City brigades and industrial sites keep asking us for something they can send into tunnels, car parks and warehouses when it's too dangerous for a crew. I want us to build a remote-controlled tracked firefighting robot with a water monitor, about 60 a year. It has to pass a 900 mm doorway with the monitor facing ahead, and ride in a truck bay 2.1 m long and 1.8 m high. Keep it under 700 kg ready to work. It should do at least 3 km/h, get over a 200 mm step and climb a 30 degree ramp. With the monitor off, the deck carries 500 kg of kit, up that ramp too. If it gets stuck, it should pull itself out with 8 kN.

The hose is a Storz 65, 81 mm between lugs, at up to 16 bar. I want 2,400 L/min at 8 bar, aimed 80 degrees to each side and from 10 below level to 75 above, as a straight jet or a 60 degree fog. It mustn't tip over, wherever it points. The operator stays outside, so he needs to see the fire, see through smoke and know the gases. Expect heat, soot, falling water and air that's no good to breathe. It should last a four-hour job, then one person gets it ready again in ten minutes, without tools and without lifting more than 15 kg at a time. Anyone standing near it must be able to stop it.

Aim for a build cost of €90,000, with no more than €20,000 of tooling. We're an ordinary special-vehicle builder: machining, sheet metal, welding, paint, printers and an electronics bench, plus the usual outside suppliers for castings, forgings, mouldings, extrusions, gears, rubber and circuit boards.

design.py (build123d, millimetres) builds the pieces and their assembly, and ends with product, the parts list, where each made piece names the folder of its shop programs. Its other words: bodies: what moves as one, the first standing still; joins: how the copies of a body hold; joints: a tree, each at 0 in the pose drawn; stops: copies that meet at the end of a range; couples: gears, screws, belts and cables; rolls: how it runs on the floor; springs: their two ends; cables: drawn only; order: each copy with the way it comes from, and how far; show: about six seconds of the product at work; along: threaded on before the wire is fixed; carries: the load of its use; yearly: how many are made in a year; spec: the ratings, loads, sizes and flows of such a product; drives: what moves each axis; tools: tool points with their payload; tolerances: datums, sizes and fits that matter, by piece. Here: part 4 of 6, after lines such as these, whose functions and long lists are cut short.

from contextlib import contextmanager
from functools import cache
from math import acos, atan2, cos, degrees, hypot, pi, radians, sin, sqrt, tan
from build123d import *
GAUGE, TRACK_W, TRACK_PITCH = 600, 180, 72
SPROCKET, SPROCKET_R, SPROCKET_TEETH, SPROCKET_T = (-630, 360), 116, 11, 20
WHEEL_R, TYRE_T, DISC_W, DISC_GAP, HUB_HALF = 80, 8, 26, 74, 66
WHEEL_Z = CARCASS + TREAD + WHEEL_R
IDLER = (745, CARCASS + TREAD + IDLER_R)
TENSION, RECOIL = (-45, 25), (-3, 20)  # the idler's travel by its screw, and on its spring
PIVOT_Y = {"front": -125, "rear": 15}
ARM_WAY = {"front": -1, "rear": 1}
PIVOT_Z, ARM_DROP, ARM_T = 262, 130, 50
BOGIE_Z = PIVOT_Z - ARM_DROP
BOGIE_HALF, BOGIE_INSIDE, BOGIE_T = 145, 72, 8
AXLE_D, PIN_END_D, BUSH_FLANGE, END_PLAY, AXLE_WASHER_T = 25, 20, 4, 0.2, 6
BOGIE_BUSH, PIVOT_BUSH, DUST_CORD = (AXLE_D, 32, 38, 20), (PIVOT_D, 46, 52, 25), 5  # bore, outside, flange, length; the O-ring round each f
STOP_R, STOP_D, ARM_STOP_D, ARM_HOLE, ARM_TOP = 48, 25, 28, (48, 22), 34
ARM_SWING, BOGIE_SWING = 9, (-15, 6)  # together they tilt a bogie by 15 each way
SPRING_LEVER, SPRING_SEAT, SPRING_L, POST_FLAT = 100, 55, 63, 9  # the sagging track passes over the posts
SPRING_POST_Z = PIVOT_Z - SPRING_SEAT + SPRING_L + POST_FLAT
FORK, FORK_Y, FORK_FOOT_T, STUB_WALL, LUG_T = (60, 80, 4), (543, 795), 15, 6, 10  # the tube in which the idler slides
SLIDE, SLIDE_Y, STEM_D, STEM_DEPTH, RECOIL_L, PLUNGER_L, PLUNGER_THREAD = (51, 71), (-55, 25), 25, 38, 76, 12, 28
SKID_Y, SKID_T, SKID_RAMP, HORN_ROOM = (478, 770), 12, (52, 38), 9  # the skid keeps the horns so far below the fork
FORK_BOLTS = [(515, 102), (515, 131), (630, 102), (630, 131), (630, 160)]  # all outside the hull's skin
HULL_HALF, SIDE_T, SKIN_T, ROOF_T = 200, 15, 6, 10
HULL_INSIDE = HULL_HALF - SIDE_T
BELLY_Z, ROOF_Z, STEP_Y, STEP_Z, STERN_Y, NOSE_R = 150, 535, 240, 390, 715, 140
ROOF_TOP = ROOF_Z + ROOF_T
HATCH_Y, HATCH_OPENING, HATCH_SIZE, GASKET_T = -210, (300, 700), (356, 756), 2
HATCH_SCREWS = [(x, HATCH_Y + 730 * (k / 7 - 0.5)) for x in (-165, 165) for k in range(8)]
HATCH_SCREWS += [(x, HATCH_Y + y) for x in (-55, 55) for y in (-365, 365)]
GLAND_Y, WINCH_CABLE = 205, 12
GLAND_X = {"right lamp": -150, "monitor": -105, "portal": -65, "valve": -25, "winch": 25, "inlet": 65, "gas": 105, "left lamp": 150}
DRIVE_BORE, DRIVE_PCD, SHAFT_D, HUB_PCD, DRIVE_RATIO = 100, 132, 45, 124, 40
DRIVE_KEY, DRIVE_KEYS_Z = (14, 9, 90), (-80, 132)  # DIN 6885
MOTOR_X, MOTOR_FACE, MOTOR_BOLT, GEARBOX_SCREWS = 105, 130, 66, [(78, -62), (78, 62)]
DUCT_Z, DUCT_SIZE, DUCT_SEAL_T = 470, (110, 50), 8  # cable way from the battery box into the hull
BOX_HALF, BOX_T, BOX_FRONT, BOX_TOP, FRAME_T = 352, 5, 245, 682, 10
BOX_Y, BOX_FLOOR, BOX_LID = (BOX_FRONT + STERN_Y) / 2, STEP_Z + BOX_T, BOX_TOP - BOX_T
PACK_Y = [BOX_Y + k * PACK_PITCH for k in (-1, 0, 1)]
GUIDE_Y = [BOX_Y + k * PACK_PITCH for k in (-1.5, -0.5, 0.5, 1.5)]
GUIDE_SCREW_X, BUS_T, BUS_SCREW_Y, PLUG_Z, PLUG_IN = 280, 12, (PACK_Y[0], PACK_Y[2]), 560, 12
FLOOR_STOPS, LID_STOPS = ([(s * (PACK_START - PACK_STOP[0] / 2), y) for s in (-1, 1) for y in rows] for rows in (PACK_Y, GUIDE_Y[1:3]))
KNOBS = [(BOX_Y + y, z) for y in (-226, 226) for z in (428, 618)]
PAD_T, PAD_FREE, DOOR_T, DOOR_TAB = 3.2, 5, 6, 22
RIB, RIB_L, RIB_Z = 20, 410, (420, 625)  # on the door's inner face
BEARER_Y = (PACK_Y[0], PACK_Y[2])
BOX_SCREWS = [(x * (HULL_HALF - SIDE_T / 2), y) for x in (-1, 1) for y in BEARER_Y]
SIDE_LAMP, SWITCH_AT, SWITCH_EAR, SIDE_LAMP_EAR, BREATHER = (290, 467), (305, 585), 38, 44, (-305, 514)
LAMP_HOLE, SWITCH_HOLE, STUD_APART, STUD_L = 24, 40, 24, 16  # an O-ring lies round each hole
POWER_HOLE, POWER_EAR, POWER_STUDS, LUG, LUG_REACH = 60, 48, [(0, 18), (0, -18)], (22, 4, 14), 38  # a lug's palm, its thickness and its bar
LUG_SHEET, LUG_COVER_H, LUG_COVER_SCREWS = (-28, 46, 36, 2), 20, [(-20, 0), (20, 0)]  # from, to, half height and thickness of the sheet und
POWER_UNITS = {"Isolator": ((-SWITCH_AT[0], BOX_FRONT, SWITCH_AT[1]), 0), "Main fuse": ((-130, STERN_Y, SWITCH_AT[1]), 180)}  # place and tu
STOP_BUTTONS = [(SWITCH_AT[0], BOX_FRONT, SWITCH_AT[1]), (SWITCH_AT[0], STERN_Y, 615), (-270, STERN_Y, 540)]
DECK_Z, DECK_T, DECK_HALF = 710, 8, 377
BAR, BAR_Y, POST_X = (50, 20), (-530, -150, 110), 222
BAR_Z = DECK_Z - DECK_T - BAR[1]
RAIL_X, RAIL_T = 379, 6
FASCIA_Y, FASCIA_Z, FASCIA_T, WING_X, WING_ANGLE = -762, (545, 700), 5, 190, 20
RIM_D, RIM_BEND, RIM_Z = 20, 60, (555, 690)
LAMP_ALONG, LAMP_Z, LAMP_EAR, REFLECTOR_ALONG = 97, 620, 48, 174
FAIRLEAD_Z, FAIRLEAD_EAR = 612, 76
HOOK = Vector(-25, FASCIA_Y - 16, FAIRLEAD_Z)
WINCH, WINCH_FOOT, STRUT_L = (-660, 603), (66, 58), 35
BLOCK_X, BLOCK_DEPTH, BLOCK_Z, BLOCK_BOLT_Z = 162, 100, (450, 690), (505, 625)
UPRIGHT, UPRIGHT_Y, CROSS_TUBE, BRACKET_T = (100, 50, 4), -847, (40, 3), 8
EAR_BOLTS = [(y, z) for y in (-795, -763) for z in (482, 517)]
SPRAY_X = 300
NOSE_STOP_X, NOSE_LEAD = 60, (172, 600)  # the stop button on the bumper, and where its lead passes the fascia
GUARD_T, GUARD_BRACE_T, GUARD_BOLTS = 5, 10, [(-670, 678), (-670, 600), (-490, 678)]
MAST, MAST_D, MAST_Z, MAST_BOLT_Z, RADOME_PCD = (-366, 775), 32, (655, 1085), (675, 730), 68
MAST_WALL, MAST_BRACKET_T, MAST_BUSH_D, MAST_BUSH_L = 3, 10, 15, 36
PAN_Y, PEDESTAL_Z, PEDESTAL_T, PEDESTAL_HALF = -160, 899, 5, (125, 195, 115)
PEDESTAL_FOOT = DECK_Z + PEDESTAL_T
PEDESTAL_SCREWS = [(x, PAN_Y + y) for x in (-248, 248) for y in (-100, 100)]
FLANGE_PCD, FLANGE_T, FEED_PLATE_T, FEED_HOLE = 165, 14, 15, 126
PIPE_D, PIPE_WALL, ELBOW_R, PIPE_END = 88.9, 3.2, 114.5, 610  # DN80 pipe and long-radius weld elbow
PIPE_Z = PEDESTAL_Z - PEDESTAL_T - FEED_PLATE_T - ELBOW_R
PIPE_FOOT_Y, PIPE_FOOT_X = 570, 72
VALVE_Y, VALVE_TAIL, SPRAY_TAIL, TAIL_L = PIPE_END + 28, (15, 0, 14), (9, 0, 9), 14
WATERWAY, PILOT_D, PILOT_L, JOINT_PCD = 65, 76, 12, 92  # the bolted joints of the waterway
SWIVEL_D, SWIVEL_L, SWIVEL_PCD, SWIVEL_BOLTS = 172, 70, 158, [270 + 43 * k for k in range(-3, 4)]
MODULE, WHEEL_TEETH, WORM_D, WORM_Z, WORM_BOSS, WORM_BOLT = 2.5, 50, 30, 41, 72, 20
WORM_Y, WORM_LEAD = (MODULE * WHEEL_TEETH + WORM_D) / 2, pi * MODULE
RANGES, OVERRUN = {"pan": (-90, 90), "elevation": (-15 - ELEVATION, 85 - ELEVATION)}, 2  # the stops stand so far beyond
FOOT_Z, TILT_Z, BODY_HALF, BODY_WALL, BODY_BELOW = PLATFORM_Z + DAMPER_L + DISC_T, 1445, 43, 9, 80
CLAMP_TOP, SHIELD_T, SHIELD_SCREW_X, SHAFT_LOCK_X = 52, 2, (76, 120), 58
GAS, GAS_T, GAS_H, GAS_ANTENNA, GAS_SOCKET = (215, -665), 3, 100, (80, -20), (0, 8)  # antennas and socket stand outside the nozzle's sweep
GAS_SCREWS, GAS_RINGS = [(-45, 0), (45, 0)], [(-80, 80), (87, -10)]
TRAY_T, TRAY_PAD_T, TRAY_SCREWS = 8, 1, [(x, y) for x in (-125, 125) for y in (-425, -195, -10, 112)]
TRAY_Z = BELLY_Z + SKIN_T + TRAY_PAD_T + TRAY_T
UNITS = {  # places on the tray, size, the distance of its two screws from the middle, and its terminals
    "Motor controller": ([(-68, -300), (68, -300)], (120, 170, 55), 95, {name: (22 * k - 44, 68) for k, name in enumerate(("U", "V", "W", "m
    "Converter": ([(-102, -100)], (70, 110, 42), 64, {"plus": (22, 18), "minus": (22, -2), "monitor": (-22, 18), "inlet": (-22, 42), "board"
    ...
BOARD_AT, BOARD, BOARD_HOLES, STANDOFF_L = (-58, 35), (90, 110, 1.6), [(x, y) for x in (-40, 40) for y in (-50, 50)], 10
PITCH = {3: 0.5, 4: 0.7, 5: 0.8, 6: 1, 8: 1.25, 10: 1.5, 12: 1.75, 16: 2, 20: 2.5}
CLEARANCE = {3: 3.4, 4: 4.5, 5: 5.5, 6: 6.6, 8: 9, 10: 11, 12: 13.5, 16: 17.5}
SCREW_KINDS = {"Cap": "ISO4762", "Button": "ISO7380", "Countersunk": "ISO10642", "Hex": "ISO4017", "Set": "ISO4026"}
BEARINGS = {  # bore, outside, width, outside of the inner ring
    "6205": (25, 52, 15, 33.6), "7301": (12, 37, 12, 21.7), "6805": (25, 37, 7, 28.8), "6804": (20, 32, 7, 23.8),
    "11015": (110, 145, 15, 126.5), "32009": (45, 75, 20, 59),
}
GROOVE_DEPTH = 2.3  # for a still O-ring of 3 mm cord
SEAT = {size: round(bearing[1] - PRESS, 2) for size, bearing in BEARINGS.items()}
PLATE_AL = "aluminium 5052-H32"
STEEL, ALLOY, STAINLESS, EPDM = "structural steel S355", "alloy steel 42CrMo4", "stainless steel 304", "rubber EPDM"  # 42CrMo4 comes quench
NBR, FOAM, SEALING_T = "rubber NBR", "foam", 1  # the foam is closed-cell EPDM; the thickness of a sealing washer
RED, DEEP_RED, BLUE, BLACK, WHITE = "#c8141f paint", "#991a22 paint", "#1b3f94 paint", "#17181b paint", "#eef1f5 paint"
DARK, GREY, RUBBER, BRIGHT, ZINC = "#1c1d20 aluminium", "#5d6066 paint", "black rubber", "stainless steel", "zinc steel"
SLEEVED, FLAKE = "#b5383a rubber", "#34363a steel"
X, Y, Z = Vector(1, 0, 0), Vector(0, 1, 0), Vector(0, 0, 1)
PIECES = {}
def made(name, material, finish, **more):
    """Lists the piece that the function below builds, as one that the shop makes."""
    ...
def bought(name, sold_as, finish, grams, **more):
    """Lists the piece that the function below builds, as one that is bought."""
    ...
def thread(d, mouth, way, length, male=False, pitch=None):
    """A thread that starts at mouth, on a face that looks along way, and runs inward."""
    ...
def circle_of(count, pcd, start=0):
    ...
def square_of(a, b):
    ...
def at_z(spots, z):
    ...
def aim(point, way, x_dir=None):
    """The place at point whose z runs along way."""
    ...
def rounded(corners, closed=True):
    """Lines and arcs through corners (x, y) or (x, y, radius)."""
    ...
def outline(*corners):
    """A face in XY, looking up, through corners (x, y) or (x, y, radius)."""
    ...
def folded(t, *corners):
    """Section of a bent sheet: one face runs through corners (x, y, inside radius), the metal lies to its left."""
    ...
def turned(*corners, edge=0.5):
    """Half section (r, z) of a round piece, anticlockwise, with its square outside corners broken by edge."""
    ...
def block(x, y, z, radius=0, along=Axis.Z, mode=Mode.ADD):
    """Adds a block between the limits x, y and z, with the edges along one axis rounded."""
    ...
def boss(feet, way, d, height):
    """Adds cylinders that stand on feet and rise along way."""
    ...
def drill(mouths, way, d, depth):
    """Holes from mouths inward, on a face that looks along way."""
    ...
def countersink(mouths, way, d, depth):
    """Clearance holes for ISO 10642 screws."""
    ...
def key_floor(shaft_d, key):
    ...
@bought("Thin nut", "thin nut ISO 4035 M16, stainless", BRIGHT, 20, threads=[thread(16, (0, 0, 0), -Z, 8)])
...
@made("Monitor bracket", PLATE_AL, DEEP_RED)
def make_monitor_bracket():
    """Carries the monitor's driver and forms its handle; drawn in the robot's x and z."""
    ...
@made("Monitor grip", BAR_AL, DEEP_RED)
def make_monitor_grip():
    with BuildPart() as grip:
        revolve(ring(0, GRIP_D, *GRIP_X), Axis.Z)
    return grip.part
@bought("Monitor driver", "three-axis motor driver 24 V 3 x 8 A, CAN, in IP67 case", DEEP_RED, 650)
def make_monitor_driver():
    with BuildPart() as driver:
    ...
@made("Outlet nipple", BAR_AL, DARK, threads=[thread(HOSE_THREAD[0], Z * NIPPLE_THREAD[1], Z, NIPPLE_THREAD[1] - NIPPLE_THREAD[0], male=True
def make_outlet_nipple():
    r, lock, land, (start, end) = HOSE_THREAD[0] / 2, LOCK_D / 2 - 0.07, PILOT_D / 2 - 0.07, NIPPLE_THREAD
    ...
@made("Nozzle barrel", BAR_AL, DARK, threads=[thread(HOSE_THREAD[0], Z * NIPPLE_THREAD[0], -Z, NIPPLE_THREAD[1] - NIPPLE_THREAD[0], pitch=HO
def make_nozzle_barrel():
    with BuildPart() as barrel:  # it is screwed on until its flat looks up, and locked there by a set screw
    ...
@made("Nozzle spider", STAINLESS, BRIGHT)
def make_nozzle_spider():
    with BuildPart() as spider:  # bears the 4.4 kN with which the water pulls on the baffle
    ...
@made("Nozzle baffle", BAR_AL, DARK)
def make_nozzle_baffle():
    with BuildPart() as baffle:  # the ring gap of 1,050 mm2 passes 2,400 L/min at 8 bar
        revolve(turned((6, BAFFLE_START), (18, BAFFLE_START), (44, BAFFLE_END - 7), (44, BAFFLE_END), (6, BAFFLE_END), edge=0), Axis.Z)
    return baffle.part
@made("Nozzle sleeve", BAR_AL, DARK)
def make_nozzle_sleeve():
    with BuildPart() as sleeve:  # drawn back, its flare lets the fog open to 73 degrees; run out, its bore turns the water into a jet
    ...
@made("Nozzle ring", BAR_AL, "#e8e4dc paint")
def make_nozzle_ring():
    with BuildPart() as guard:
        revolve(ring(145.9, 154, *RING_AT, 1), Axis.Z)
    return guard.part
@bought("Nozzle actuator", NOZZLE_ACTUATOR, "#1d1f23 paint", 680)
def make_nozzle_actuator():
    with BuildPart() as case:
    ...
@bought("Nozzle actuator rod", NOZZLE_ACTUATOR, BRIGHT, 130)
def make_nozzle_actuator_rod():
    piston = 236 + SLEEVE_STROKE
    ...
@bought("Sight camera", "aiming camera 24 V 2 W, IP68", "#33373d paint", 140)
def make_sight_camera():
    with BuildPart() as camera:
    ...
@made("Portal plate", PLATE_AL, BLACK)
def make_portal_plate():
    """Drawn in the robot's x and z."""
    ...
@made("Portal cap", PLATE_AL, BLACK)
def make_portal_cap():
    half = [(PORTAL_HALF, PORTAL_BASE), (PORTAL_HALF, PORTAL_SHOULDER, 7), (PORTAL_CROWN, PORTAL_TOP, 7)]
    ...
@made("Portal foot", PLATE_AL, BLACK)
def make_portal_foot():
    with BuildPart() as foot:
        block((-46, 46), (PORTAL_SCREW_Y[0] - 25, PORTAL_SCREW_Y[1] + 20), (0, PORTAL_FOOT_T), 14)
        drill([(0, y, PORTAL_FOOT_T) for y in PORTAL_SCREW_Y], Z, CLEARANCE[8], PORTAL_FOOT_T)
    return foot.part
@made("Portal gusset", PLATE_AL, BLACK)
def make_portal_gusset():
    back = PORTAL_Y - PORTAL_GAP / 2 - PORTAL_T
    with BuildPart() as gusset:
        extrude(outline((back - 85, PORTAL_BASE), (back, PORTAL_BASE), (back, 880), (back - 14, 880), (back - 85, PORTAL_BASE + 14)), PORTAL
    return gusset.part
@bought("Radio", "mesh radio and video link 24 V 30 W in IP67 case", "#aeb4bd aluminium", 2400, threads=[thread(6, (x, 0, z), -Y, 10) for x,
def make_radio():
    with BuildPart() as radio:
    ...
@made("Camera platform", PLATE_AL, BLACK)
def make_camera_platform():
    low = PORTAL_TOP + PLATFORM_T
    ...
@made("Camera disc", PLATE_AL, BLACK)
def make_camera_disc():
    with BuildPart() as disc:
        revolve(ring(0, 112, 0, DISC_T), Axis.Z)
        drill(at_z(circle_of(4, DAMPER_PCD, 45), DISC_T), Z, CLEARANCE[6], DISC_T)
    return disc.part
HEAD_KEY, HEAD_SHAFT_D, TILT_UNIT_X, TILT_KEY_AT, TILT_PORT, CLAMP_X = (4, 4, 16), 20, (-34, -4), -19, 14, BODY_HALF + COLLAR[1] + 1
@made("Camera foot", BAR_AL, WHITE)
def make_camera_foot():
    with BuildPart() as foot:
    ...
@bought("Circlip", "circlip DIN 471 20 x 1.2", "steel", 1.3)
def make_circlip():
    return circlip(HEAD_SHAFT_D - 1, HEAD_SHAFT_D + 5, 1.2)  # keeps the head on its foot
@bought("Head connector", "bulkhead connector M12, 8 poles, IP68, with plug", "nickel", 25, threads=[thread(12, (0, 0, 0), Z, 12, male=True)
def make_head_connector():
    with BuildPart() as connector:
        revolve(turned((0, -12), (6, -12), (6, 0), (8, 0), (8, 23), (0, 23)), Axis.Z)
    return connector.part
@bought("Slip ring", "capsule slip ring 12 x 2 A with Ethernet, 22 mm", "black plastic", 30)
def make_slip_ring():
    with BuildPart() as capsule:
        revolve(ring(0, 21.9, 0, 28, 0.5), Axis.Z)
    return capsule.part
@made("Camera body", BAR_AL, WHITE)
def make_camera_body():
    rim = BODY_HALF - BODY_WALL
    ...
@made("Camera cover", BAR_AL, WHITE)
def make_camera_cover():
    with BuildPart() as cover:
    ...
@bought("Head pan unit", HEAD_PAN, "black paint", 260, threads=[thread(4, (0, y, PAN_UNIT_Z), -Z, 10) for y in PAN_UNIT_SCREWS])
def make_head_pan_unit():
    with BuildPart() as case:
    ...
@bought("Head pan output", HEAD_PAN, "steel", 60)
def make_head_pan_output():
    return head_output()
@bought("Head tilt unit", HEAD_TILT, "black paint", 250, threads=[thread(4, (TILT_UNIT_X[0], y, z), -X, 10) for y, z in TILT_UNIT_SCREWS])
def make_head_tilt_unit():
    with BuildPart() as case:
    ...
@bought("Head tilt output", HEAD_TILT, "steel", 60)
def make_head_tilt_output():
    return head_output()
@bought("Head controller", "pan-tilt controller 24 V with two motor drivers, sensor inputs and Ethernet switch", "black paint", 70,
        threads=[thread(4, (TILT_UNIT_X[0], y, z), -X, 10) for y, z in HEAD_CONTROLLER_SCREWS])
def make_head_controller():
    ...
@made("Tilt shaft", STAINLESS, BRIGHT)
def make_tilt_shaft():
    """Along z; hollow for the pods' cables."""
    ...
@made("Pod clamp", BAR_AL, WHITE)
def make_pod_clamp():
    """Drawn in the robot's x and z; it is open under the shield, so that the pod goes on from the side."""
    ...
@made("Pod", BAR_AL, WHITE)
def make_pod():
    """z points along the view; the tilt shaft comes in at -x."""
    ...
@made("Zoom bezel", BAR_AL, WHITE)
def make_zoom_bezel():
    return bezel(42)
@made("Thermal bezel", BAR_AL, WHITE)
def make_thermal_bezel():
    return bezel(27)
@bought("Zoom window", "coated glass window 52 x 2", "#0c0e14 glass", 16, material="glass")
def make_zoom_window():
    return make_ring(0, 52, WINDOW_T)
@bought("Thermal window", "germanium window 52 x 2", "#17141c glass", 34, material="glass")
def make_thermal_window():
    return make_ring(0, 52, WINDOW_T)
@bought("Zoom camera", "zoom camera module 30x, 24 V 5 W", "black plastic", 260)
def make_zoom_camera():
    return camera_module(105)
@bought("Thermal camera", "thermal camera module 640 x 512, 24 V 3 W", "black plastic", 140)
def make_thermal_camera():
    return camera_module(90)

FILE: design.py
@made("Sun shield", PLATE_AL, WHITE)
def make_sun_shield():
    top = CLAMP_TOP + SHIELD_T
    with BuildPart() as shield:
        extrude(Plane.XZ * folded(SHIELD_T, (160, -8), (160, 24, 3), (131, top, 3), (CLAMP_X + 2, top)), 108, both=True)
        for s in (-1, 1):
            extrude(Plane.YZ.offset(150) * outline((s * 108, 18), (s * 108, -8), (s * 94, -8)), 12, mode=Mode.SUBTRACT)
        drill([(x, 0, top) for x in SHIELD_SCREW_X], Z, CLEARANCE[4], SHIELD_T)
    return shield.part


@made("Camera bridge", PLATE_AL, WHITE)
def make_camera_bridge():
    low = CLAMP_TOP + 2 * SHIELD_T
    half = [(86, low), (58, low, 3), (58, 97, 3)]
    with BuildPart() as bridge:
        extrude(Plane.XZ * folded(SHIELD_T, *half, *[(-c[0], *c[1:]) for c in reversed(half)]), 32, both=True)
        drill([(s * SHIELD_SCREW_X[0], 0, low) for s in (-1, 1)], Z, CLEARANCE[4], SHIELD_T)
        drill([(58, y, z) for y in (-18, 18) for z in (70, 84)], X, 5, 116)
    return bridge.part


# ================================================================ gas detector; the origin lies on the deck
@made("Detector tray", PLATE_AL, BLACK)
def make_detector_tray():
    with BuildPart() as tray:
        extrude(Plane.YZ * folded(GAS_T, (-58, 42), (-58, 0, 4), (108, 0, 4), (108, 42)), 100, both=True)
        drill(at_z(GAS_RINGS, GAS_T), Z, CLEARANCE[8], GAS_T)
        countersink(at_z(GAS_SCREWS, 0), -Z, 3, GAS_T)
        drill([(x, -58, 26) for x in range(-60, 61, 30)], -Y, 9, GAS_T)
    return tray.part


@bought("Gas detector", "eight-gas detector 24 V 4 W with sample pump, IP67", "#202226 paint", 1300,
        threads=[thread(3, (*p, 0), -Z, 9) for p in GAS_SCREWS] + [thread(4, (*p, GAS_H), Z, 9) for p in GAS_SCREWS])
def make_gas_detector():
    with BuildPart() as detector:
        block((-66, 66), (-48, 48), (0, GAS_H), 12)
        boss([(x, -48, 58) for x in (-39, -13, 13, 39)], -Y, 20, 8)
        boss([(*GAS_SOCKET, GAS_H)], Z, 22, 55)
        drill(at_z(GAS_SCREWS, 0), -Z, 3, 10)
        drill(at_z(GAS_SCREWS, GAS_H), Z, 4, 10)
    return detector.part


@made("Detector hood", PLATE_AL, "#2a2d32 paint")
def make_detector_hood():
    with BuildPart() as hood:
        extrude(Plane.YZ * folded(GAS_T, (62, -28), (62, GAS_T, 4), (-52, GAS_T, 4), (-80, -7, 4), (-80, -35)), 98, both=True)
        drill(at_z(GAS_SCREWS, GAS_T), Z, CLEARANCE[4], GAS_T)
        drill([(*GAS_SOCKET, GAS_T)], Z, 24, GAS_T)
        drill([(s * GAS_ANTENNA[0], GAS_ANTENNA[1], GAS_T) for s in (-1, 1)], Z, CLEARANCE[8], GAS_T)
    return hood.part


@bought("Stub antenna", "stub antenna 868 MHz, 100 x 22, stud M8", "black plastic", 45, threads=[thread(8, (0, 0, 0), Z, 13, male=True)])
def make_stub_antenna():
    with BuildPart() as antenna:
        revolve(turned((0, -13), (4, -13), (4, 0), (11, 0), (11, 100, 3), (0, 100)), Axis.Z)
    return antenna.part


# ================================================================ plan: every copy's place, body and step
PLACES, BODIES, STEPS, CARRIER = {}, {"chassis": []}, [[]], ["chassis"]
JOINS, JOINTS, STOPS, COUPLES, SPRINGS, DRIVES = [], [], [], [], [], []
HOME = Location()


@contextmanager
def on(body):
    """What is put inside belongs to that body."""
    CARRIER.append(body)
    yield
    CARRIER.pop()


def copy(piece, place, body=None):
    PLACES.setdefault(piece, []).append(place)
    name = f"{piece}-{len(PLACES[piece])}"
    BODIES.setdefault(body or CARRIER[-1], []).append(name)
    return name


def step(copies, *moves, **more):
    """One step of the order; moves lead from the place outward."""
    if len(moves) == 1:
        more.update({"from": [round(v, 4) for v in moves[0].normalized()], "travel": round(moves[0].length)})
    elif moves:
        more["path"] = [[round(v, 2) for v in move] for move in moves]
    STEPS[-1].append({"put": copies, **more})


def put(piece, place, *moves, **more):
    name = copy(piece, place)
    step([name], *moves, **more)
    return name


@contextmanager
def aside(name, *moves):
    """What is put inside is built on the bench first, and then comes in as one."""
    STEPS.append([])
    yield
    steps = STEPS.pop()
    STEPS[-1].append({"group": name, "steps": steps})
    step(["@" + name], *moves)


def join(how, first, *others):
    JOINS.extend([first, other, how] for other in others)


def way_in(frame, way):
    return (frame * Pos(way)).position - frame.position


def several(piece, points, way, frame, travel, then):
    """Like pieces on one face, whose z looks along way; then: further moves to get clear."""
    names = [copy(piece, frame * aim(p, way)) for p in points]
    step(names, way_in(frame, way) * travel, *then)
    return names

def screws(kind, d, length, points, way, frame=HOME, then=(), finish=BRIGHT, material=STAINLESS):
    # Each screw gets thread lock, and sealant where it passes a wall of hull, battery box or camera; neither is a join
    piece = f"{kind} screw M{d}x{length}"
    PIECES[piece] = {"bought": f"{SCREW_KINDS[kind]} M{d}x{length}", "finish": finish, "material": material}
    return several(piece, points, way, frame, length + 3, then)


def nuts(d, points, way, frame=HOME, then=(), travel=25):
    PIECES[f"Nut M{d}"] = {"bought": f"ISO4032 M{d}", "finish": BRIGHT, "material": STAINLESS}
    return several(f"Nut M{d}", points, way, frame, travel, then)


def plain_rings(piece, points, way, frame=HOME, then=(), travel=30):
    """Washers, shims, seals and springs."""
    sold_as, size, finish, more = RINGS[piece]
    PIECES[piece] = {"bought": sold_as, "finish": finish, **more}
    return several(piece, points, way, frame, travel, then)


RINGS = {
    "Washer M10": ("ISO7089 M10", (10.5, 20, 2), BRIGHT, {}),
    "Washer M12": ("ISO7089 M12", (13, 24, 2.5), BRIGHT, {}),
    "Washer M20": ("ISO7089 M20", (21, 37, 3), BRIGHT, {}),
    "Window gasket": ("flat gasket 44 x 52 x 1.2, silicone", (44, 52, 1.2), RUBBER, {"grams": 1, "material": "silicone"}),
    "Sealing washer M6": ("bonded sealing washer M6, stainless", (6.7, 11, SEALING_T), BRIGHT, {"grams": 0.4}),
    "Sealing washer M8": ("bonded sealing washer M8, stainless", (8.7, 16, SEALING_T), BRIGHT, {"grams": 1}),
    "Grommet": ("cable grommet 7 for a hole of 10.5", (7, 10.7, 4.5), RUBBER, {"grams": 0.3, "material": NBR}),
    "Shim": ("spacer ring 20 x 24 x 6, stainless, ground", (20.05, 24, CLAMP_X - BODY_HALF), BRIGHT, {"grams": 6}),
    "Cone shim": ("shim ring DIN 988 45 x 55, picked from 0.1 to 1", (SHAFT_D + 0.2, 55, CONE_SHIM_T), "steel", {"grams": 3}),
    "Worm shim": ("shim ring DIN 988 26 x 37, picked from 0.1 to 1", (26, 36.9, WORM_SHIM_T), "steel", {"grams": 2}),
    "Sealing washer M12": ("bonded sealing washer M12, stainless", (12.7, 18, SEALING_T), BRIGHT, {"grams": 1}),
    "Shaft seal": ("double-lip shaft seal 58 x 75 x 8, NBR", (SEAL_LAND_D - 0.2, 75, 8), RUBBER, {"grams": 22, "material": NBR}),
    "Pressure seal": ("rotary pressure seal 75 x 95 x 7, 16 bar, NBR", (LAND_D - 0.2, SEAL_OUTSIDE, 7), RUBBER, {"grams": 28, "material": NBR}),
    "Worm seal": ("double-lip shaft seal 12 x 22 x 7, NBR", (11.8, 22, 7), RUBBER, {"grams": 4, "material": NBR}),
    "Neck seal": ("shaft seal 28 x 37 x 4, NBR", (27.8, 37, 4), RUBBER, {"grams": 3, "material": NBR}),
    "Tilt seal": ("shaft seal 24 x 32 x 4, NBR", (23.8, 32, 4), RUBBER, {"grams": 2, "material": NBR}),
    "Arm spring": ("polyurethane spring 50 x 17 x 72, 400 N/mm", (17, 50, SPRING_L), "#26272b rubber", {"grams": 150, "material": "TPU"}),
    "Recoil spring": ("disc spring stack 50 x 25.4 x 124, forty discs of 1.5 in series, stainless", (25.4, 50, RECOIL_L), BRIGHT, {"grams": 690}),
}


def bearing(size, place, inner_body, outer_body, move):
    """The two rings of a rolling bearing, standing on place."""
    sold_as = {"11015": "crossed roller bearing 110 x 145 x 15, sealed, C0 41 kN", "32009": "tapered roller bearing 32009",
               "7301": "angular contact ball bearing 7301 B", "6205": "ball bearing 6205-2RS, stainless"}.get(size, f"BEARING {size}")
    names = []
    for part, body in (("inner", inner_body), ("outer", outer_body)):
        PIECES[f"Bearing {size} {part} ring"] = {"bought": sold_as, "finish": "steel"}
        names.append(copy(f"Bearing {size} {part} ring", place, body))
    step(names, move)
    return names


def o_ring(bore, place, move, cord=3):
    PIECES[f"O-ring {bore}x{cord}"] = {"bought": f"ORING {bore}x{cord}", "material": NBR}
    return put(f"O-ring {bore}x{cord}", place, move)


def dowel(size, place):
    piece = "Dowel {}x{}".format(*size)
    PIECES[piece] = {"bought": "dowel pin ISO 8734 {} m6 x {}, stainless".format(*size), "finish": BRIGHT, "material": "stainless steel 420"}
    return put(piece, place, way_in(place, Z) * (size[1] + 5))


def key(size, shaft_d, z, frame):
    piece = "Key {}x{}x{}".format(*size)
    PIECES[piece] = {"bought": "parallel key DIN 6885 A {} x {} x {}".format(*size), "finish": "steel"}
    return put(piece, frame * Pos(key_floor(shaft_d, size), 0, z), way_in(frame, X) * 15)


def joint(name, kind, parent, at, axis, limits=None, **more):
    """A joint that has the name of the body that it moves."""
    JOINTS.append({"name": name, "type": kind, "on": parent, "moves": name, "at": list(at), "axis": list(axis), **({"range": list(limits)} if limits else {}), **more})


def stops(name, limits, *between):
    STOPS.extend({"joint": name, "at": at, "between": list(between)} for at in limits)


def across(x):
    """For a plate drawn in the robot's y and z, with its underside at x."""
    return Plane.YZ.offset(x).location


def flank(s, x, t):
    """The same for a plate of thickness t whose inner face lies x from the middle, on side s."""
    return across(x if s > 0 else -x - t)


def outward(s, y, z, x=HULL_HALF):
    """z points out of side s, and y up."""
    return aim((s * x, y, z), X * s, Y * s)


THROUGH_HATCH = Z * 450


def plan_hull():
    belly = put("Belly", HOME, Z * 50)
    nose = put("Nose", HOME, -Y * 50)
    sides = [put("Hull side", flank(s, HULL_INSIDE, SIDE_T), X * s * 50) for s in (-1, 1)]
    hull_step = put("Hull step", HOME, Z * 200)
    roof = put("Roof", Pos(0, 0, ROOF_Z), Z * 50)
    join("weld", belly, nose, hull_step)  # MIG, watertight
    join("weld", roof, nose, hull_step)
    for side in sides:
        join("weld", side, belly, nose, hull_step, roof)
    for s in (-1, 1):
        for y in BAR_Y:
            put("Deck post", Pos(s * POST_X, y, ROOF_TOP), Z * 30)
    screws("Cap", 8, 25, [(s * POST_X, y, ROOF_Z) for s in (-1, 1) for y in BAR_Y], -Z)


def plan_wheel(name, frame, parent):
    """Hub and discs; the bearings are pressed in later."""
    with on(name):
        hub, tyres = put("Wheel hub", frame, way_in(frame, Z) * 50), []
        for flip in (HOME, Rot(180, 0, 0)):
            place = frame * flip * Pos(0, 0, DISC_GAP / 2)
            out = way_in(place, Z) * 40
            disc = put("Wheel disc", place, out)
            tyres.append(put("Tyre", place, out))
            join("press", hub, disc)
            join("glue", disc, tyres[-1])
            join("snap", put("Disc circlip", place * Pos(0, 0, DISC_WEB), out), hub)
    joint(name, "hinge", parent, frame.position, X)
    return hub, tyres


def wheel_bearings(name, frame, parent, hub, seat=BEARING_SEAT, spacer=False):
    """The end screw's clamp passes from one inner ring to the other through the axle's shoulders, or through a spacer."""
    inner_rings = []
    for flip in (HOME, Rot(180, 0, 0)):
        place = frame * flip * Pos(0, 0, seat)
        if spacer and inner_rings:
            put("Axle spacer", place * Pos(0, 0, -SPACER_L), way_in(place, Z) * 40)
        inner, outer = bearing("6205", place, parent, name, way_in(place, Z) * 40)
        join("press", hub, outer)
        inner_rings.append(inner)
    return inner_rings


def end_screws(spots, s, x):
    """A thick washer and a screw on the end of each axle or pin, on a face that looks to side s."""
    several("Axle washer", [(x, *p) for p in spots], X * s, HOME, 30, ())
    screws("Hex", 12, 25, [(x + AXLE_WASHER_T * s, *p) for p in spots], X * s)


def plan_suspension(side, s):
    """Returns a tyre of each road wheel."""
    mid, out, tyres = s * GAUGE / 2, X * s, {}
    pivots = [(PIVOT_Y[end], PIVOT_Z) for end in PIVOT_Y]
    studs = pivots + [(spring_y(end), SPRING_POST_Z) for end in PIVOT_Y]
    put("Pivot block", outward(s, PIVOT_MIDDLE, PIVOT_Z), out * 30)
    for piece, spot in zip(["Pivot pin"] * 2 + ["Spring post"] * 2, studs):
        put(piece, outward(s, *spot), out * 130)
    plain_rings("Washer M20", [(s * HULL_INSIDE, *p) for p in studs], -out, then=[-out * 60, THROUGH_HATCH])
    nuts(20, [(s * (HULL_INSIDE - 3), *p) for p in studs], -out, then=[-out * 60, THROUGH_HATCH])
    for (end, way), pivot in zip(ARM_WAY.items(), pivots):
        arm_body, bogie_body, foot = f"{side} {end} arm", f"{side} {end} bogie", (bogie_y(end), BOGIE_Z)
        wheels = [(foot[0] + k * BOGIE_HALF, WHEEL_Z) for k in (-1, 1)]
        with aside(bogie_body + " unit", out * 200), on(bogie_body):
            put("Bogie plate", aim((mid - s * (BOGIE_INSIDE + BOGIE_T / 2), *foot), X * way, Y * way), out * 30)
            put("Pin sleeve", aim((mid - s * THRUST_FACE, *foot), -out), out * 30)
            for k, spot in enumerate(wheels):
                name, frame = f"{side} {end} wheel {k + 1}", aim((mid, *spot), X)
                with aside(name + " unit", out * 170):
                    hub, pair = plan_wheel(name, frame, bogie_body)
                    axle, tyres[name] = put("Wheel axle", frame, X * 170), pair[1 if end == "front" else 0]
                    join("press", axle, *wheel_bearings(name, frame, bogie_body, hub))
                    for j in (-1, 1):
                        put("Axle spacer", aim((mid + j * HUB_HALF, *spot), X * j), X * j * 30)
            with aside(arm_body + " unit", Z * 150), on(arm_body):
                place = aim((mid, *pivot), X * way, Y * way)
                arm = put(f"{end.title()} arm", place, out * 30)
                for piece, size, spot in (("Pivot bush", PIVOT_BUSH, pivot), ("Flanged bush", BOGIE_BUSH, foot)):
                    for j in (-1, 1):
                        face = aim((mid + j * ARM_T / 2, *spot), X * j)
                        join("press", arm, put(piece, face, X * j * 30))
                        o_ring(size[2], face * Pos(0, 0, (BUSH_FLANGE + END_PLAY) / 2), X * j * 15, DUST_CORD)
                for piece, (mouth, up, depth) in zip(("Angled nipple", "Grease nipple"), grease_ports(end)):
                    put(piece, place * aim(mouth, up, Z * s * way), way_in(place, up) * 15)
                seat = Vector(mid, spring_y(end), PIVOT_Z - SPRING_SEAT)
                spring, = plain_rings("Arm spring", [seat], Z)
            put("Bogie pin", aim((mid, *foot), X), out * 170)
            bogie_stop = put("Bogie stop", aim((mid, foot[0] + way * STOP_R, BOGIE_Z), X), out * 170)
            put("Pin sleeve", aim((mid + s * THRUST_FACE, *foot), out), out * 70)
            put("Bogie plate", aim((mid + s * (BOGIE_INSIDE + BOGIE_T / 2), *foot), X * way, Y * way), out * 30)
            for j in (-1, 1):
                end_screws([foot, *wheels], j, mid + j * (BOGIE_INSIDE + BOGIE_T))
        # The unit goes on hanging low, its spring free. A draw bolt M8 through post and spring lifts the arm until its stop goes in
        arm_stop = put("Arm stop", outward(s, arm_stop_y(end), PIVOT_Z), out * 190)
        with on(arm_body):
            screws("Cap", 8, 16, [seat], Z, then=[Z * 90])
        screws("Set", 16, 25, [(mid, spring_y(end), SPRING_POST_Z + POST_FLAT)], Z)
        put("Pivot sleeve", aim((mid + s * THRUST_FACE, *pivot), out), out * 70)
        joint(arm_body, "hinge", "chassis", (mid, *pivot), X * way, (0, ARM_SWING))
        joint(bogie_body, "hinge", arm_body, (mid, *foot), X * way, BOGIE_SWING, after={arm_body: ARM_SWING})
        stops(arm_body, (0, ARM_SWING), arm, arm_stop)
        stops(bogie_body, BOGIE_SWING, bogie_stop, arm)
        SPRINGS.append({"copy": spring, "from": [arm_body, list(seat)], "to": ["chassis", list(seat + Z * SPRING_L)]})
    put("Tie plate", aim((mid + s * (BOGIE_INSIDE + BOGIE_T / 2), PIVOT_MIDDLE, PIVOT_Z), X, Y), out * 30)
    end_screws(pivots, s, mid + s * (BOGIE_INSIDE + BOGIE_T))
    return tyres


def plan_tensioner(side, s):
    """Returns the two idler wheels."""
    nut, slider, adjuster, out, wheels = f"{side} tensioner", f"{side} recoil", f"{side} tension screw", X * s, {}
    frame = aim((s * GAUGE / 2, *IDLER), Y, -X)
    with aside(f"{side} idler unit", Y * 200):
        fork = put("Idler fork", frame, Y * 30)
        stub = put("Fork stub", outward(s, FORK_Y[0] + FORK[0] / 2, IDLER[1]), -out * 30)
        join("weld", fork, stub, put("Tension lug", frame, -Y * 30), put("Track skid", across(s * GAUGE / 2 - SKID_T / 2), -Z * 30))
        join("weld", stub, put("Fork foot", flank(s, HULL_HALF, FORK_FOOT_T), -out * 30))
        with on(adjuster):
            with aside(adjuster + " unit", -Y * 130):
                screw, = screws("Hex", 16, 120, [Z * (FORK_Z[0] - LUG_T - 9)], -Z, frame)
                put("Thin nut", frame * aim(Z * (FORK_Z[0] - LUG_T - 0.1), -Z), Y * 130)
            join("glue", screw, put("Thin nut", frame * Pos(0, 0, FORK_Z[0]), Y * 260))  # the thrust collar, on thread lock
        with on(slider):
            with aside(slider + " unit", Y * 200):  # a press holds the springs while the keeper goes in
                with on(nut):
                    plunger = put("Tension plunger", frame * Rot(0, 0, 90), Y * 30)
                spring, = plain_rings("Recoil spring", [Z * PLUNGER_FACE], Z, frame, travel=100)
                slide = put("Slide block", frame, Y * 50)
                keeper = put("Keeper pin", frame * aim(Z * KEEPER_Z, X, Y), way_in(frame, X) * 55)
                join("press", slide, keeper)
            axle = put("Idler axle", aim(frame.position, X), out * 120)
            join("press", axle, slide)
            for k, name in ((-s, f"{side} inner idler"), (s, f"{side} idler")):
                hub, way = aim(frame.position, X * k), X * k
                spacer = put("Axle spacer", hub * Pos(0, 0, IDLER_START - SPACER_L), way * 55)
                with aside(name + " wheel", way * 45, Y * 200):
                    with on(name):
                        wheels[name] = put("Idler disc", hub, way * 30)
                    join("press", axle, *wheel_bearings(name, hub * Pos(0, 0, IDLER_START + IDLER_W / 2), slider, wheels[name], SPACER_L / 2, spacer=True))
                put("Axle spacer", hub * Pos(0, 0, IDLER_START + IDLER_W), way * 30)
                end_screws([IDLER], k, frame.position.X + k * (IDLER_START + IDLER_W + SPACER_L))
                joint(name, "hinge", slider, frame.position + way * (IDLER_START + IDLER_W / 2), X)
    plain_rings("Washer M12", [(s * HULL_INSIDE, *p) for p in FORK_BOLTS], -out)  # they keep the heads from sinking into the hull
    seat = HULL_INSIDE - RINGS["Washer M12"][1][2]
    screws("Hex", 12, 35, [(s * seat, *p) for p in FORK_BOLTS], -out, finish=FLAKE, material=ALLOY)  # class 10.9: they bear the track's pull
    joint(nut, "slide", "chassis", (frame * Pos(0, 0, PLUNGER_FACE)).position, Y, TENSION)
    # The springs push the idler aft only as the track slackens: 17 mm when the front arm is up. They give 2.4 kN as fitted and 1.8 kN
    # at the keeper. The drive's pull seats the slide on the plunger after 3 mm, and a stone in the track lifts the sprung front arm.
    # Take-up and recoil share the 25 mm that are left of the fork's slot: past 5 mm of take-up the slot ends the recoil, not the keeper.
    joint(slider, "slide", nut, frame.position, Y, RECOIL)
    joint(adjuster, "hinge", "chassis", (frame * Pos(0, 0, FORK_Z[0])).position, Y, [-mm * 360 / PITCH[16] for mm in reversed(TENSION)])
    stops(nut, TENSION, spacer, fork)
    stops(slider, RECOIL[:1], slide, plunger)
    stops(slider, RECOIL[1:], keeper, plunger)
    COUPLES.append({"follows": nut, "drive": adjuster, "ratio": -PITCH[16] / 360, "between": [plunger, screw]})
    SPRINGS.append({"copy": spring, "from": [nut, list((frame * Pos(0, 0, PLUNGER_FACE)).position)], "to": [slider, list((frame * Pos(0, 0, SLIDE_Y[0])).position)]})
    return wheels


def drive_frame(s):
    return aim((s * HULL_HALF, *SPROCKET), X * s, Y)


def motor_frame(s):
    return aim((s * MOTOR_X, SPROCKET[0] + MOTOR_FACE, SPROCKET[1]), Y, -X)


def plan_drive(side, s):
    body, rotor, frame, flange, out = f"{side} track", f"{side} rotor", drive_frame(s), motor_frame(s), X * s
    with aside(f"{side} drive unit", -out * 45, Y * 200, THROUGH_HATCH):
        parts = [copy("Gearbox case", frame), copy("Gearbox output", frame, body), copy("Gearbox input", flange, rotor)]
        step(parts, Z * 50)
        motor = [copy("Motor stator", flange), copy("Motor rotor", flange, rotor), copy("Motor brake", flange), copy("Motor encoder", flange)]
        step(motor, Y * 60)
        screws("Cap", 10, 30, at_z(square_of(MOTOR_BOLT, MOTOR_BOLT), 14), Z, flange)
    screws("Button", 10, 30, at_z(GEARBOX_SCREWS, 0), Z, frame)
    with aside(f"{side} shaft unit", out * 160):
        housing = put("Bearing housing", frame, out * 30)
        o_ring(95, frame * Pos(0, 0, DRIVE_O_RING_Z), -out * 15)
        inner = bearing("32009", frame * Pos(0, 0, DRIVE_BEARINGS_Z[0]), body, "chassis", -out * 40)
        with on(body):
            shaft = put("Drive shaft", frame, -out * 220)
            shim_z = DRIVE_BEARINGS_Z[1] - CONE_SPACER_L - CONE_SHIM_T
            put("Cone spacer", frame * Pos(0, 0, shim_z - CONE_SPACER_L), out * 190)
            plain_rings("Cone shim", [Z * shim_z], Z, frame, travel=170)
            put("Cone spacer", frame * Pos(0, 0, shim_z + CONE_SHIM_T), out * 170)
        outer = bearing("32009", frame * Pos(0, 0, DRIVE_BEARINGS_Z[1]), body, "chassis", out * 150)
        seal, = plain_rings("Shaft seal", [Z * DRIVE_SEAL_Z], Z, frame, travel=120)
        with on(body):
            put("Seal sleeve", frame, out * 120)
            o_ring(44, frame * Pos(0, 0, SEAL_LAND_Z[1] - 2), out * 110)
            for z in DRIVE_KEYS_Z:
                key(DRIVE_KEY, SHAFT_D, z, frame)
    join("press", housing, inner[1], outer[1], seal)
    join("press", shaft, inner[0], outer[0])
    screws("Cap", 10, 45, at_z(circle_of(6, DRIVE_PCD), HOUSING_FLANGE), Z, frame)
    with on(body):
        with aside(f"{side} sprocket unit", out * 130):
            join("press", shaft, put("Sprocket hub", frame, out * 30))
            sprocket = put("Sprocket", frame * Pos(0, 0, TRACK_Z - SPROCKET_T / 2) * Rot(0, 0, 180), -out * 50)
            screws("Cap", 10, 30, at_z(circle_of(6, HUB_PCD), TRACK_Z + SPROCKET_T / 2 + 12), Z, frame)
        put("Hub cap", frame * Pos(0, 0, HUB_END), out * 20)
        screws("Countersunk", 10, 30, [Z * (HUB_END + 10)], Z, frame)
    joint(body, "hinge", "chassis", (s * GAUGE / 2, *SPROCKET), X)
    joint(rotor, "hinge", "chassis", flange.position, Y)
    COUPLES.append({"follows": rotor, "drive": body, "ratio": s * DRIVE_RATIO, "between": [parts[2], parts[1]], "unit": True})
    DRIVES.append({"joint": body, "by": motor[:2], "rated": 470, "peak": 900, "speed": 450, "brake": True})
    return sprocket


def plan_electronics():
    top = Pos(0, 0, TRAY_Z)
    put("Thermal pad", top, THROUGH_HATCH)
    with aside("electronics", THROUGH_HATCH):
        put("Tray", top, Z * 30)
        for name, (spots, size, ear, studs) in UNITS.items():
            for spot in spots:
                put(name, top * Pos(*spot), Z * 80)
        screws("Cap", 5, 10, [(x, y + k * ear, 4) for spots, size, ear, studs in UNITS.values() for x, y in spots for k in (-1, 1)], Z, top)
        board = top * Pos(*BOARD_AT)
        several("Board spacer", at_z(BOARD_HOLES, 0), Z, board, 20, ())
        put("Control board", board * Pos(0, 0, STANDOFF_L), Z * 60)
        screws("Cap", 3, 6, at_z(BOARD_HOLES, STANDOFF_L + BOARD[2]), Z, board)
    screws("Countersunk", 6, 16, at_z(TRAY_SCREWS, BELLY_Z), -Z)


def plan_hatch_and_winch():
    put("Gland", Pos(GLAND_X["winch"], GLAND_Y, ROOF_TOP), Z * 30)
    several("Roof connector", [(x, GLAND_Y, ROOF_TOP) for name, x in GLAND_X.items() if name != "winch"], Z, HOME, 30, ())
    put("Hatch gasket", Pos(0, 0, ROOF_TOP), Z * 200)
    put("Hatch", Pos(0, 0, ROOF_TOP + GASKET_T), Z * 200)
    plain_rings("Sealing washer M6", at_z(HATCH_SCREWS, ROOF_TOP + GASKET_T + SKIN_T), Z)
    screws("Button", 6, 16, at_z(HATCH_SCREWS, ROOF_TOP + GASKET_T + SKIN_T + SEALING_T), Z)
    frame = aim((0, *WINCH), X, Y)
    parts = [copy("Winch", frame), copy("Winch drum", frame, "winch")]
    step(parts, Z * 150)
    screws("Cap", 8, 16, [(x, WINCH[0] + y, ROOF_TOP + 8) for x, y in square_of(*WINCH_FOOT)], Z)
    joint("winch", "hinge", "chassis", frame.position, X)
    DRIVES.append({"joint": "winch", "by": parts, "rated": 200, "peak": 400, "speed": 200, "brake": True})


def wall_frame(at):
    return aim(at, wall_way(at), Z.cross(wall_way(at)))


def terminal_frame(name):
    """The end of that unit's collar: z looks into the box, and x along the lugs."""
    at, turn = POWER_UNITS[name]
    return wall_frame(at) * Pos(0, 0, TERMINAL_Z) * Rot(180, 0, turn)


def plan_power_unit(name, *fittings):
    at, inside = POWER_UNITS[name][0], terminal_frame(name)
    frame, out, door = wall_frame(at), wall_way(at), -X * (BOX_HALF + at[0] + 80)
    o_ring(POWER_HOLE + 4, frame * Pos(0, 0, GROOVE_DEPTH / 2), out * 15)
    step([copy(piece, frame) for piece in (name, *fittings)], out * 40)
    screws("Cap", 5, 10, [(0, k * POWER_EAR, 4) for k in (-1, 1)], Z, frame)
    put("Terminal shield", inside * Pos(0, 0, -LUG_SHEET[3]), -out * 30, door)
    step([copy("Cable lug", inside * Pos(*p)) for p in POWER_STUDS], -out * 30, door)
    plain_rings("Washer M10", at_z(POWER_STUDS, LUG[1]), Z, inside, then=[door])
    nuts(10, at_z(POWER_STUDS, LUG[1] + RINGS["Washer M10"][1][2]), Z, inside, then=[door])
    put("Terminal cover", inside, -out * 30, door)
    screws("Countersunk", 4, 30, at_z(LUG_COVER_SCREWS, LUG_COVER_H), Z, inside, then=[door])


def plan_battery_box():
    seal = put("Duct seal", aim((0, (STEP_Y + BOX_FRONT - DUCT_SEAL_T) / 2, DUCT_Z), Y, X), Y * 30)
    join("glue", seal, "Hull step-1")
    with aside("battery box", Y * 30, Z * 200):
        tub = put("Battery tub", HOME, Z * 30)
        lid = put("Battery lid", Pos(0, 0, BOX_LID), Z * 30)
        frames = [put("Door frame", flank(s, BOX_HALF, FRAME_T), X * s * 30) for s in (-1, 1)]
        bracket = put("Mast bracket", across(MAST[0] + MAST_BUSH_L / 2), Z * 60)
        join("weld", tub, lid, bracket, *frames)
        join("weld", lid, bracket, *frames, *[put("Deck bearer", Pos(0, y, BOX_TOP), Z * 30) for y in BEARER_Y])
        for y in GUIDE_Y:
            put("Pack guide", Pos(0, y, BOX_FLOOR), Z * 8, X * 720)
        screws("Button", 4, 12, [(s * GUIDE_SCREW_X, y, STEP_Z) for s in (-1, 1) for y in GUIDE_Y], -Z)
        for y in PACK_Y:
            put("Pack guide", aim((0, y, BOX_LID), -Z, X), -Z * 40, X * 720)
        screws("Button", 4, 12, [(s * GUIDE_SCREW_X, y, BOX_TOP) for s in (-1, 1) for y in PACK_Y], Z)
        plan_power_unit("Isolator", "Isolator handle")
        plan_power_unit("Main fuse")
        with aside("bus", X * 420):
            put("Bus plate", across(-BUS_T / 2), X * 30)
            for y in PACK_Y:
                put("Pack connector", aim((0, y, PLUG_Z), X, Y), X * 60)
            screws("Cap", 5, 16, [(BUS_T / 2 + 4, y + k * 38, PLUG_Z) for y in PACK_Y for k in (-1, 1)], X)
        screws("Countersunk", 5, 16, [(0, y, STEP_Z) for y in BUS_SCREW_Y], -Z)
        for s in (-1, 1):
            step([copy("Pack stop", Pos(x, y, BOX_FLOOR)) for x, y in FLOOR_STOPS if x * s > 0], X * s * 400)
            step([copy("Pack stop", aim((x, y, BOX_LID), -Z, X)) for x, y in LID_STOPS if x * s > 0], X * s * 30, -Z * 40, X * s * 400)
        screws("Countersunk", 5, 16, stop_screws(FLOOR_STOPS, STEP_Z), -Z)
        screws("Button", 5, 16, stop_screws(LID_STOPS, BOX_TOP), Z)
        several("Breather", [(BREATHER[0], BOX_FRONT, BREATHER[1])], -Y, HOME, 20, ())
        for at in STOP_BUTTONS:
            frame = wall_frame(at)
            o_ring(SWITCH_HOLE + 4, frame * Pos(0, 0, GROOVE_DEPTH / 2), wall_way(at) * 15)
            put("Stop button", frame, wall_way(at) * 30)
            screws("Cap", 5, 10, [(0, k * SWITCH_EAR, 4) for k in (-1, 1)], Z, frame)
        for s in (-1, 1):
            frame = wall_frame((s * SIDE_LAMP[0], BOX_FRONT, SIDE_LAMP[1]))
            o_ring(LAMP_HOLE + 4, frame * Pos(0, 0, GROOVE_DEPTH / 2), -Y * 15)
            step([copy("Side lamp", frame), *[copy("Side lamp lens", frame * Pos(x, 0, 36)) for x in (-17, 17)]], -Y * 30)
            screws("Cap", 5, 10, [(k * SIDE_LAMP_EAR, 0, 4) for k in (-1, 1)], Z, frame)
    for s in (-1, 1):
        screws("Button", 8, 20, [(x, y, BOX_FLOOR) for x, y in BOX_SCREWS if x * s > 0], Z, then=[X * s * 200])
        for y in PACK_Y:
            put("Battery pack", aim((0, y, BOX_FLOOR), Z, X * s), X * s * 360)
        face = BOX_HALF + FRAME_T
        with aside(f"door {s + 2}", X * s * 60):
            door = put("Battery door", flank(s, face + PAD_T, DOOR_T), X * s * 30)
            join("weld", door, *[put("Door rib", aim((s * (face + PAD_T), BOX_Y, z), X * -s, Y), X * -s * 30) for z in RIB_Z])  # stitched
            join("glue", door, put("Door pad", flank(s, face + PAD_T - PAD_FREE, PAD_FREE), X * -s * 40))
        plain_rings("Sealing washer M8", [(s * (face + PAD_T + DOOR_T), *p) for p in KNOBS], X * s)
        several("Star knob", [(s * (face + PAD_T + DOOR_T + SEALING_T), *p) for p in KNOBS], X * s, HOME, 30, ())


def spray_frame(s):
    return aim((s * SPRAY_X, BAR_Y[1], BAR_Z), -Z, Y)


def plan_frame_and_deck():
    with aside("frame", Z * 200):
        bars = [put("Cross bar", Pos(0, y, BAR_Z), Z * 30) for y in BAR_Y]
        fascia = put("Fascia", HOME, -Y * 30)
        rims, line = [put("Fascia rim", Pos(0, 0, z), -Y * 40) for z in RIM_Z], rounded(rim_line(), closed=False)
        join("weld", fascia, *rims)
        join("press", fascia, *plain_rings("Grommet", [(NOSE_LEAD[0], FASCIA_Y + FASCIA_T - 0.25, NOSE_LEAD[1])], -Y))
        for rim, z in zip(rims, RIM_Z):
            join("weld", rim, *[put("Rim cap", aim(line @ end + Z * z, way), way * 9) for end, way in ((0, -(line % 0)), (1, line % 1))])
        for s in (-1, 1):
            join("weld", put("Side rail", flank(s, RAIL_X, RAIL_T), X * s * 30), fascia, *bars)
        for s in (-1, 1):
            with aside(f"guard {s + 2}", X * s * 40):
                brace = put("Guard brace", flank(s, RAIL_X + RAIL_T, GUARD_BRACE_T), X * s * 30)
                join("weld", brace, put("Sprocket guard", flank(s, RAIL_X + RAIL_T + GUARD_BRACE_T, GUARD_T), X * s * 30))
            screws("Hex", 8, 16, [(s * RAIL_X, *p) for p in GUARD_BOLTS], X * -s)
            frame = wing(s, LAMP_ALONG, LAMP_Z)
            step([copy("Head lamp", frame), *[copy("Head lamp lens", frame * Pos(x, y, 4)) for x, y in square_of(19, 19)]], way_in(frame, Z) * 80)
            screws("Cap", 5, 10, [(k * LAMP_EAR, 0, 4) for k in (-1, 1)], Z, frame)
            join("glue", fascia, put("Reflector", wing(s, REFLECTOR_ALONG, LAMP_Z), way_in(frame, Z) * 30))
        step([copy("Spray head", spray_frame(s)) for s in (-1, 1)], -Z * 30)
    step([copy("Fairlead strut", aim((k * FAIRLEAD_EAR, FASCIA_Y + FASCIA_T, FAIRLEAD_Z), Y)) for k in (-1, 1)], Z * 120)
    put("Fairlead", aim((0, FASCIA_Y, FAIRLEAD_Z), -Y, X), -Y * 40)
    screws("Cap", 8, 60, [(k * FAIRLEAD_EAR, FASCIA_Y - 7, FAIRLEAD_Z) for k in (-1, 1)], -Y)
    with on("hook"):
        put("Winch hook", aim(HOOK, -Y, X), -Y * 60)
    joint("hook", "hinge", "chassis", HOOK, Y, slack=True)  # it swivels on the rope's end; the drum also pays it out
    deck = put("Deck", Pos(0, 0, DECK_Z - DECK_T), Z * 100)
    screws("Countersunk", 8, 45, [(s * POST_X, y, DECK_Z) for s in (-1, 1) for y in BAR_Y], Z)
    screws("Button", 10, 25, at_z(BOX_SCREWS, DECK_Z), Z)
    join("glue", deck, *[put("Edge reflector", Pos(s * (DECK_HALF - 14), -45, DECK_Z), Z * 30) for s in (-1, 1)])

def plan_bumper_and_mast():
    back, half = UPRIGHT_Y + UPRIGHT[1] / 2, CROSS_TUBE[0] / 2
    with aside("bumper", -Y * 150):
        low = put("Bumper low tube", aim((0, UPRIGHT_Y, 538), X, Y), Z * 30)
        uprights = {s: put("Bumper upright", Pos(s * BLOCK_X, UPRIGHT_Y), X * s * 30) for s in (-1, 1)}
        top = put("Bumper top tube", aim((0, back + half, BLOCK_Z[1] - half), X, Y), Y * 30)
        for s, upright in uprights.items():
            join("weld", upright, low, top, put("Bumper bracket", flank(s, HULL_INSIDE - BRACKET_T, BRACKET_T), Y * 30))
        front = UPRIGHT_Y - UPRIGHT[1] / 2
        for s in (-1, 1):
            put("Bumper block", Pos(s * BLOCK_X, front), -Y * 30)
        bolts = [(s * BLOCK_X, z) for s in (-1, 1) for z in BLOCK_BOLT_Z]
        plain_rings("Washer M12", [(x, front - 25, z) for x, z in bolts], -Y, travel=90)
        screws("Cap", 12, 90, [(x, front - 27.5, z) for x, z in bolts], -Y)
        nuts(12, [(x, back, z) for x, z in bolts], Y, travel=15)
        nose_stop = aim((NOSE_STOP_X, back, BLOCK_Z[1] - half), -Y, X)
        put("Nose stop button", nose_stop, -Y * 40)
        screws("Cap", 5, 10, [(k * SWITCH_EAR, 0, 4) for k in (-1, 1)], Z, nose_stop)
    for s in (-1, 1):
        screws("Hex", 12, 20, [(s * (HULL_INSIDE - BRACKET_T), *p) for p in EAR_BOLTS], X * -s, then=[X * -s * 90, Vector(0, -20, -25), -Y * 200])
    with aside("mast", -X * 60):
        tube = put("Mast tube", Pos(*MAST), Z * 30)
        frame = Pos(*MAST, MAST_Z[1])
        join("weld", tube, put("Mast plate", frame, Z * 30), *[put("Mast bush", aim((*MAST, z), X), X * 40) for z in MAST_BOLT_Z])
        put("Radome", frame * Pos(0, 0, 5), Z * 30)
        screws("Cap", 4, 12, at_z(circle_of(4, RADOME_PCD), 0), -Z, frame)
    screws("Button", 8, 55, [(MAST[0] - MAST_BUSH_L / 2, MAST[1], z) for z in MAST_BOLT_Z], -X)
    nuts(8, [(MAST[0] + MAST_BUSH_L / 2 + MAST_BRACKET_T, MAST[1], z) for z in MAST_BOLT_Z], X)


def plan_pedestal():
    axis = Pos(0, PAN_Y)
    with aside("pedestal", Z * 100):
        base = put("Pedestal base", axis * Pos(0, 0, DECK_Z), Z * 30)
        pedestal = put("Pedestal", axis, Z * 30)
        join("weld", base, pedestal)
        for s in (-1, 1):
            for y in GUSSET_Y:
                join("weld", put("Pedestal gusset", axis * aim((0, y, 0), -Y * s, X * s), X * s * 80), base, pedestal)
            leg = axis * pedestal_leg(s).location
            join("weld", pedestal, put("Pedestal handle", leg * Pos(0, HANDLE_UP), way_in(leg, Z) * 30))
        plate_z = PEDESTAL_Z - PEDESTAL_T - FEED_PLATE_T
        with aside("feed", Y * 260):
            pipe = put("Feed pipe", aim((0, 0, PIPE_Z), Y, Z), Z * 30)
            elbow = put("Feed elbow", axis * Pos(0, 0, plate_z), -Y * 30)
            join("weld", elbow, pipe, put("Feed plate", axis * Pos(0, 0, plate_z), Z * 30))  # TIG, pressure-tight
            join("weld", pipe, put("Hose nipple", aim((0, PIPE_END, PIPE_Z), Y), Y * 30), put("Pipe foot", Pos(0, PIPE_FOOT_Y, DECK_Z), -Z * 30))
            inlet = aim((0, VALVE_Y, PIPE_Z), Y, Z)
            valve = [copy("Inlet valve", inlet), copy("Inlet valve ball", inlet, "inlet")]
            step(valve, Y * 40)
            put("Inlet tee", inlet * Pos(0, 0, TEE_AT), Y * 40)
            put("Hose coupling", inlet * Pos(0, 0, TEE_AT + TEE_L), Y * 40)
            put("Cooling valve", Pos(BRANCH), Z * 30)
        put("Flange gasket", axis * Pos(0, 0, plate_z + FEED_PLATE_T), Z * 30)
        plan_monitor()
        for s in (-1, 1):
            nuts(12, [(x, y, plate_z) for x, y in circle_of(8, FLANGE_PCD, 22.5) if y * s > 0], -Z, axis, then=[Y * s * 200], travel=20)
    for s in (-1, 1):
        several("Ring screw", [(x, y, PEDESTAL_FOOT) for x, y in PEDESTAL_SCREWS + module_screws()["pipe"] if x * s > 0], Z, HOME, 30, [X * s * 150])
    joint("inlet", "hinge", "chassis", (0, VALVE_Y + BALL_Z, PIPE_Z), Z, (0, 90))
    DRIVES.append({"joint": "inlet", "by": valve, "rated": 40, "peak": 60, "speed": 15})


def plan_swivel(name, frame, spindle_body, base):
    """It is built up on base. Spindle and wheel are bolted to that; the housing, with worm and motor, belongs to the turret."""
    up, worm_body, motor, clocked = way_in(frame, Z), f"{name} worm", f"{name.title()} motor", frame * Rot(0, 0, CLOCK[name])
    shaft = frame * aim((0, WORM_Y, WORM_Z), X, Y)
    along = way_in(shaft, Z)
    with on(spindle_body):
        with aside(f"{name} spindle", up * 30):
            spindle = put("Swivel spindle", clocked, up * 30)
            race = bearing("11015", frame * Pos(0, 0, RACE_Z[0]), spindle_body, "turret", up * 80)
            with on("turret"):
                put("Swivel cover", frame, -up * 40)
                if name == "elevation":
                    screws("Cap", 6, 75, swivel_bolts(COVER_SEAT)[-1:], -Z, frame)  # goes in now: the elbow is cranked aside to tighten it
            wheel = put("Worm wheel", clocked, up * 60)
            o_ring(70, frame * Pos(0, 0, LAND_O_RING), up * 30)
            o_ring(71, frame * Pos(0, 0, -PILOT_L / 2), -up * 15)
        join("press", spindle, race[0])
        pin = dowel(STOP_PIN, clocked * Pos(*STOP_PIN_AT, STOP_TOP))  # it clocks the wheel, bears its torque and ends the travel
        join("press", pin, wheel, spindle, base)
        screws("Cap", 6, 55, at_z(JOINT_SCREWS, WHEEL_SEAT), Z, clocked)
    housing = put("Swivel housing", frame, up * 70)
    join("press", housing, race[1], *plain_rings("Pressure seal", [Z * SWIVEL_SEAL_Z], Z, frame))
    o_ring(FACE_O_RING, frame * Pos(0, 0, SWIVEL_L - GROOVE_DEPTH / 2), up * 15)
    several("Grease nipple", [(0, WORM_WALL, WORM_Z)], Y, frame, 15, ())
    with on(worm_body):
        worm = put("Worm", shaft, along * 170, lead=WORM_LEAD, at=list(shaft.position))
    for flip in (HOME, Rot(180, 0, 0)):
        place = shaft * flip * Pos(0, 0, WORM_BEARING)
        inner, outer = bearing("7301", place, worm_body, "turret", way_in(place, Z) * 55)
        join("press", worm, inner)
        join("press", housing, outer)
    with on(worm_body):
        key(WORM_KEY, 12, WORM_KEY_AT, shaft)
    parts = [copy(motor, shaft * Rot(180, 0, 0) * Pos(0, 0, WORM_BOSS)), copy(motor + " output", shaft, worm_body)]
    step(parts, -along * 40)
    plain_rings("Worm shim", [Z * (WORM_BEARING + BEARINGS["7301"][2])], Z, shaft, travel=45)
    cap = put("Worm cap", shaft * Pos(0, 0, WORM_BOSS), along * 45)  # on liquid gasket
    join("press", cap, *plain_rings("Worm seal", [Z * (WORM_BOSS + 1)], Z, shaft, travel=35))
    for s in (-1, 1):
        screws("Cap", 4, 16, worm_bolts(s * (WORM_BOSS + 8)), X * s, frame)
    with on(worm_body):
        put("Override knob", shaft * Pos(0, 0, KNOB_AT), along * 30)
        screws("Set", 5, 8, [(13, 0, KNOB_AT + 8)], X, shaft)
    joint(worm_body, "hinge", "turret", shaft.position, along)
    moved, ratio, rated, peak, speed = {"pan": ("turret", -WHEEL_TEETH, 79, 160, 24), "elevation": ("elevation", WHEEL_TEETH, 150, 200, 10)}[name]
    COUPLES.append({"follows": worm_body, "drive": moved, "ratio": ratio, "between": [worm, wheel]})
    stops(moved, (RANGES[name][0] - OVERRUN, RANGES[name][1] + OVERRUN), pin, housing)
    # The peak is the driver's current limit. There is no brake: the worm locks itself
    DRIVES.append({"joint": moved, "by": parts, "rated": rated, "peak": peak, "speed": speed, "brake": True})
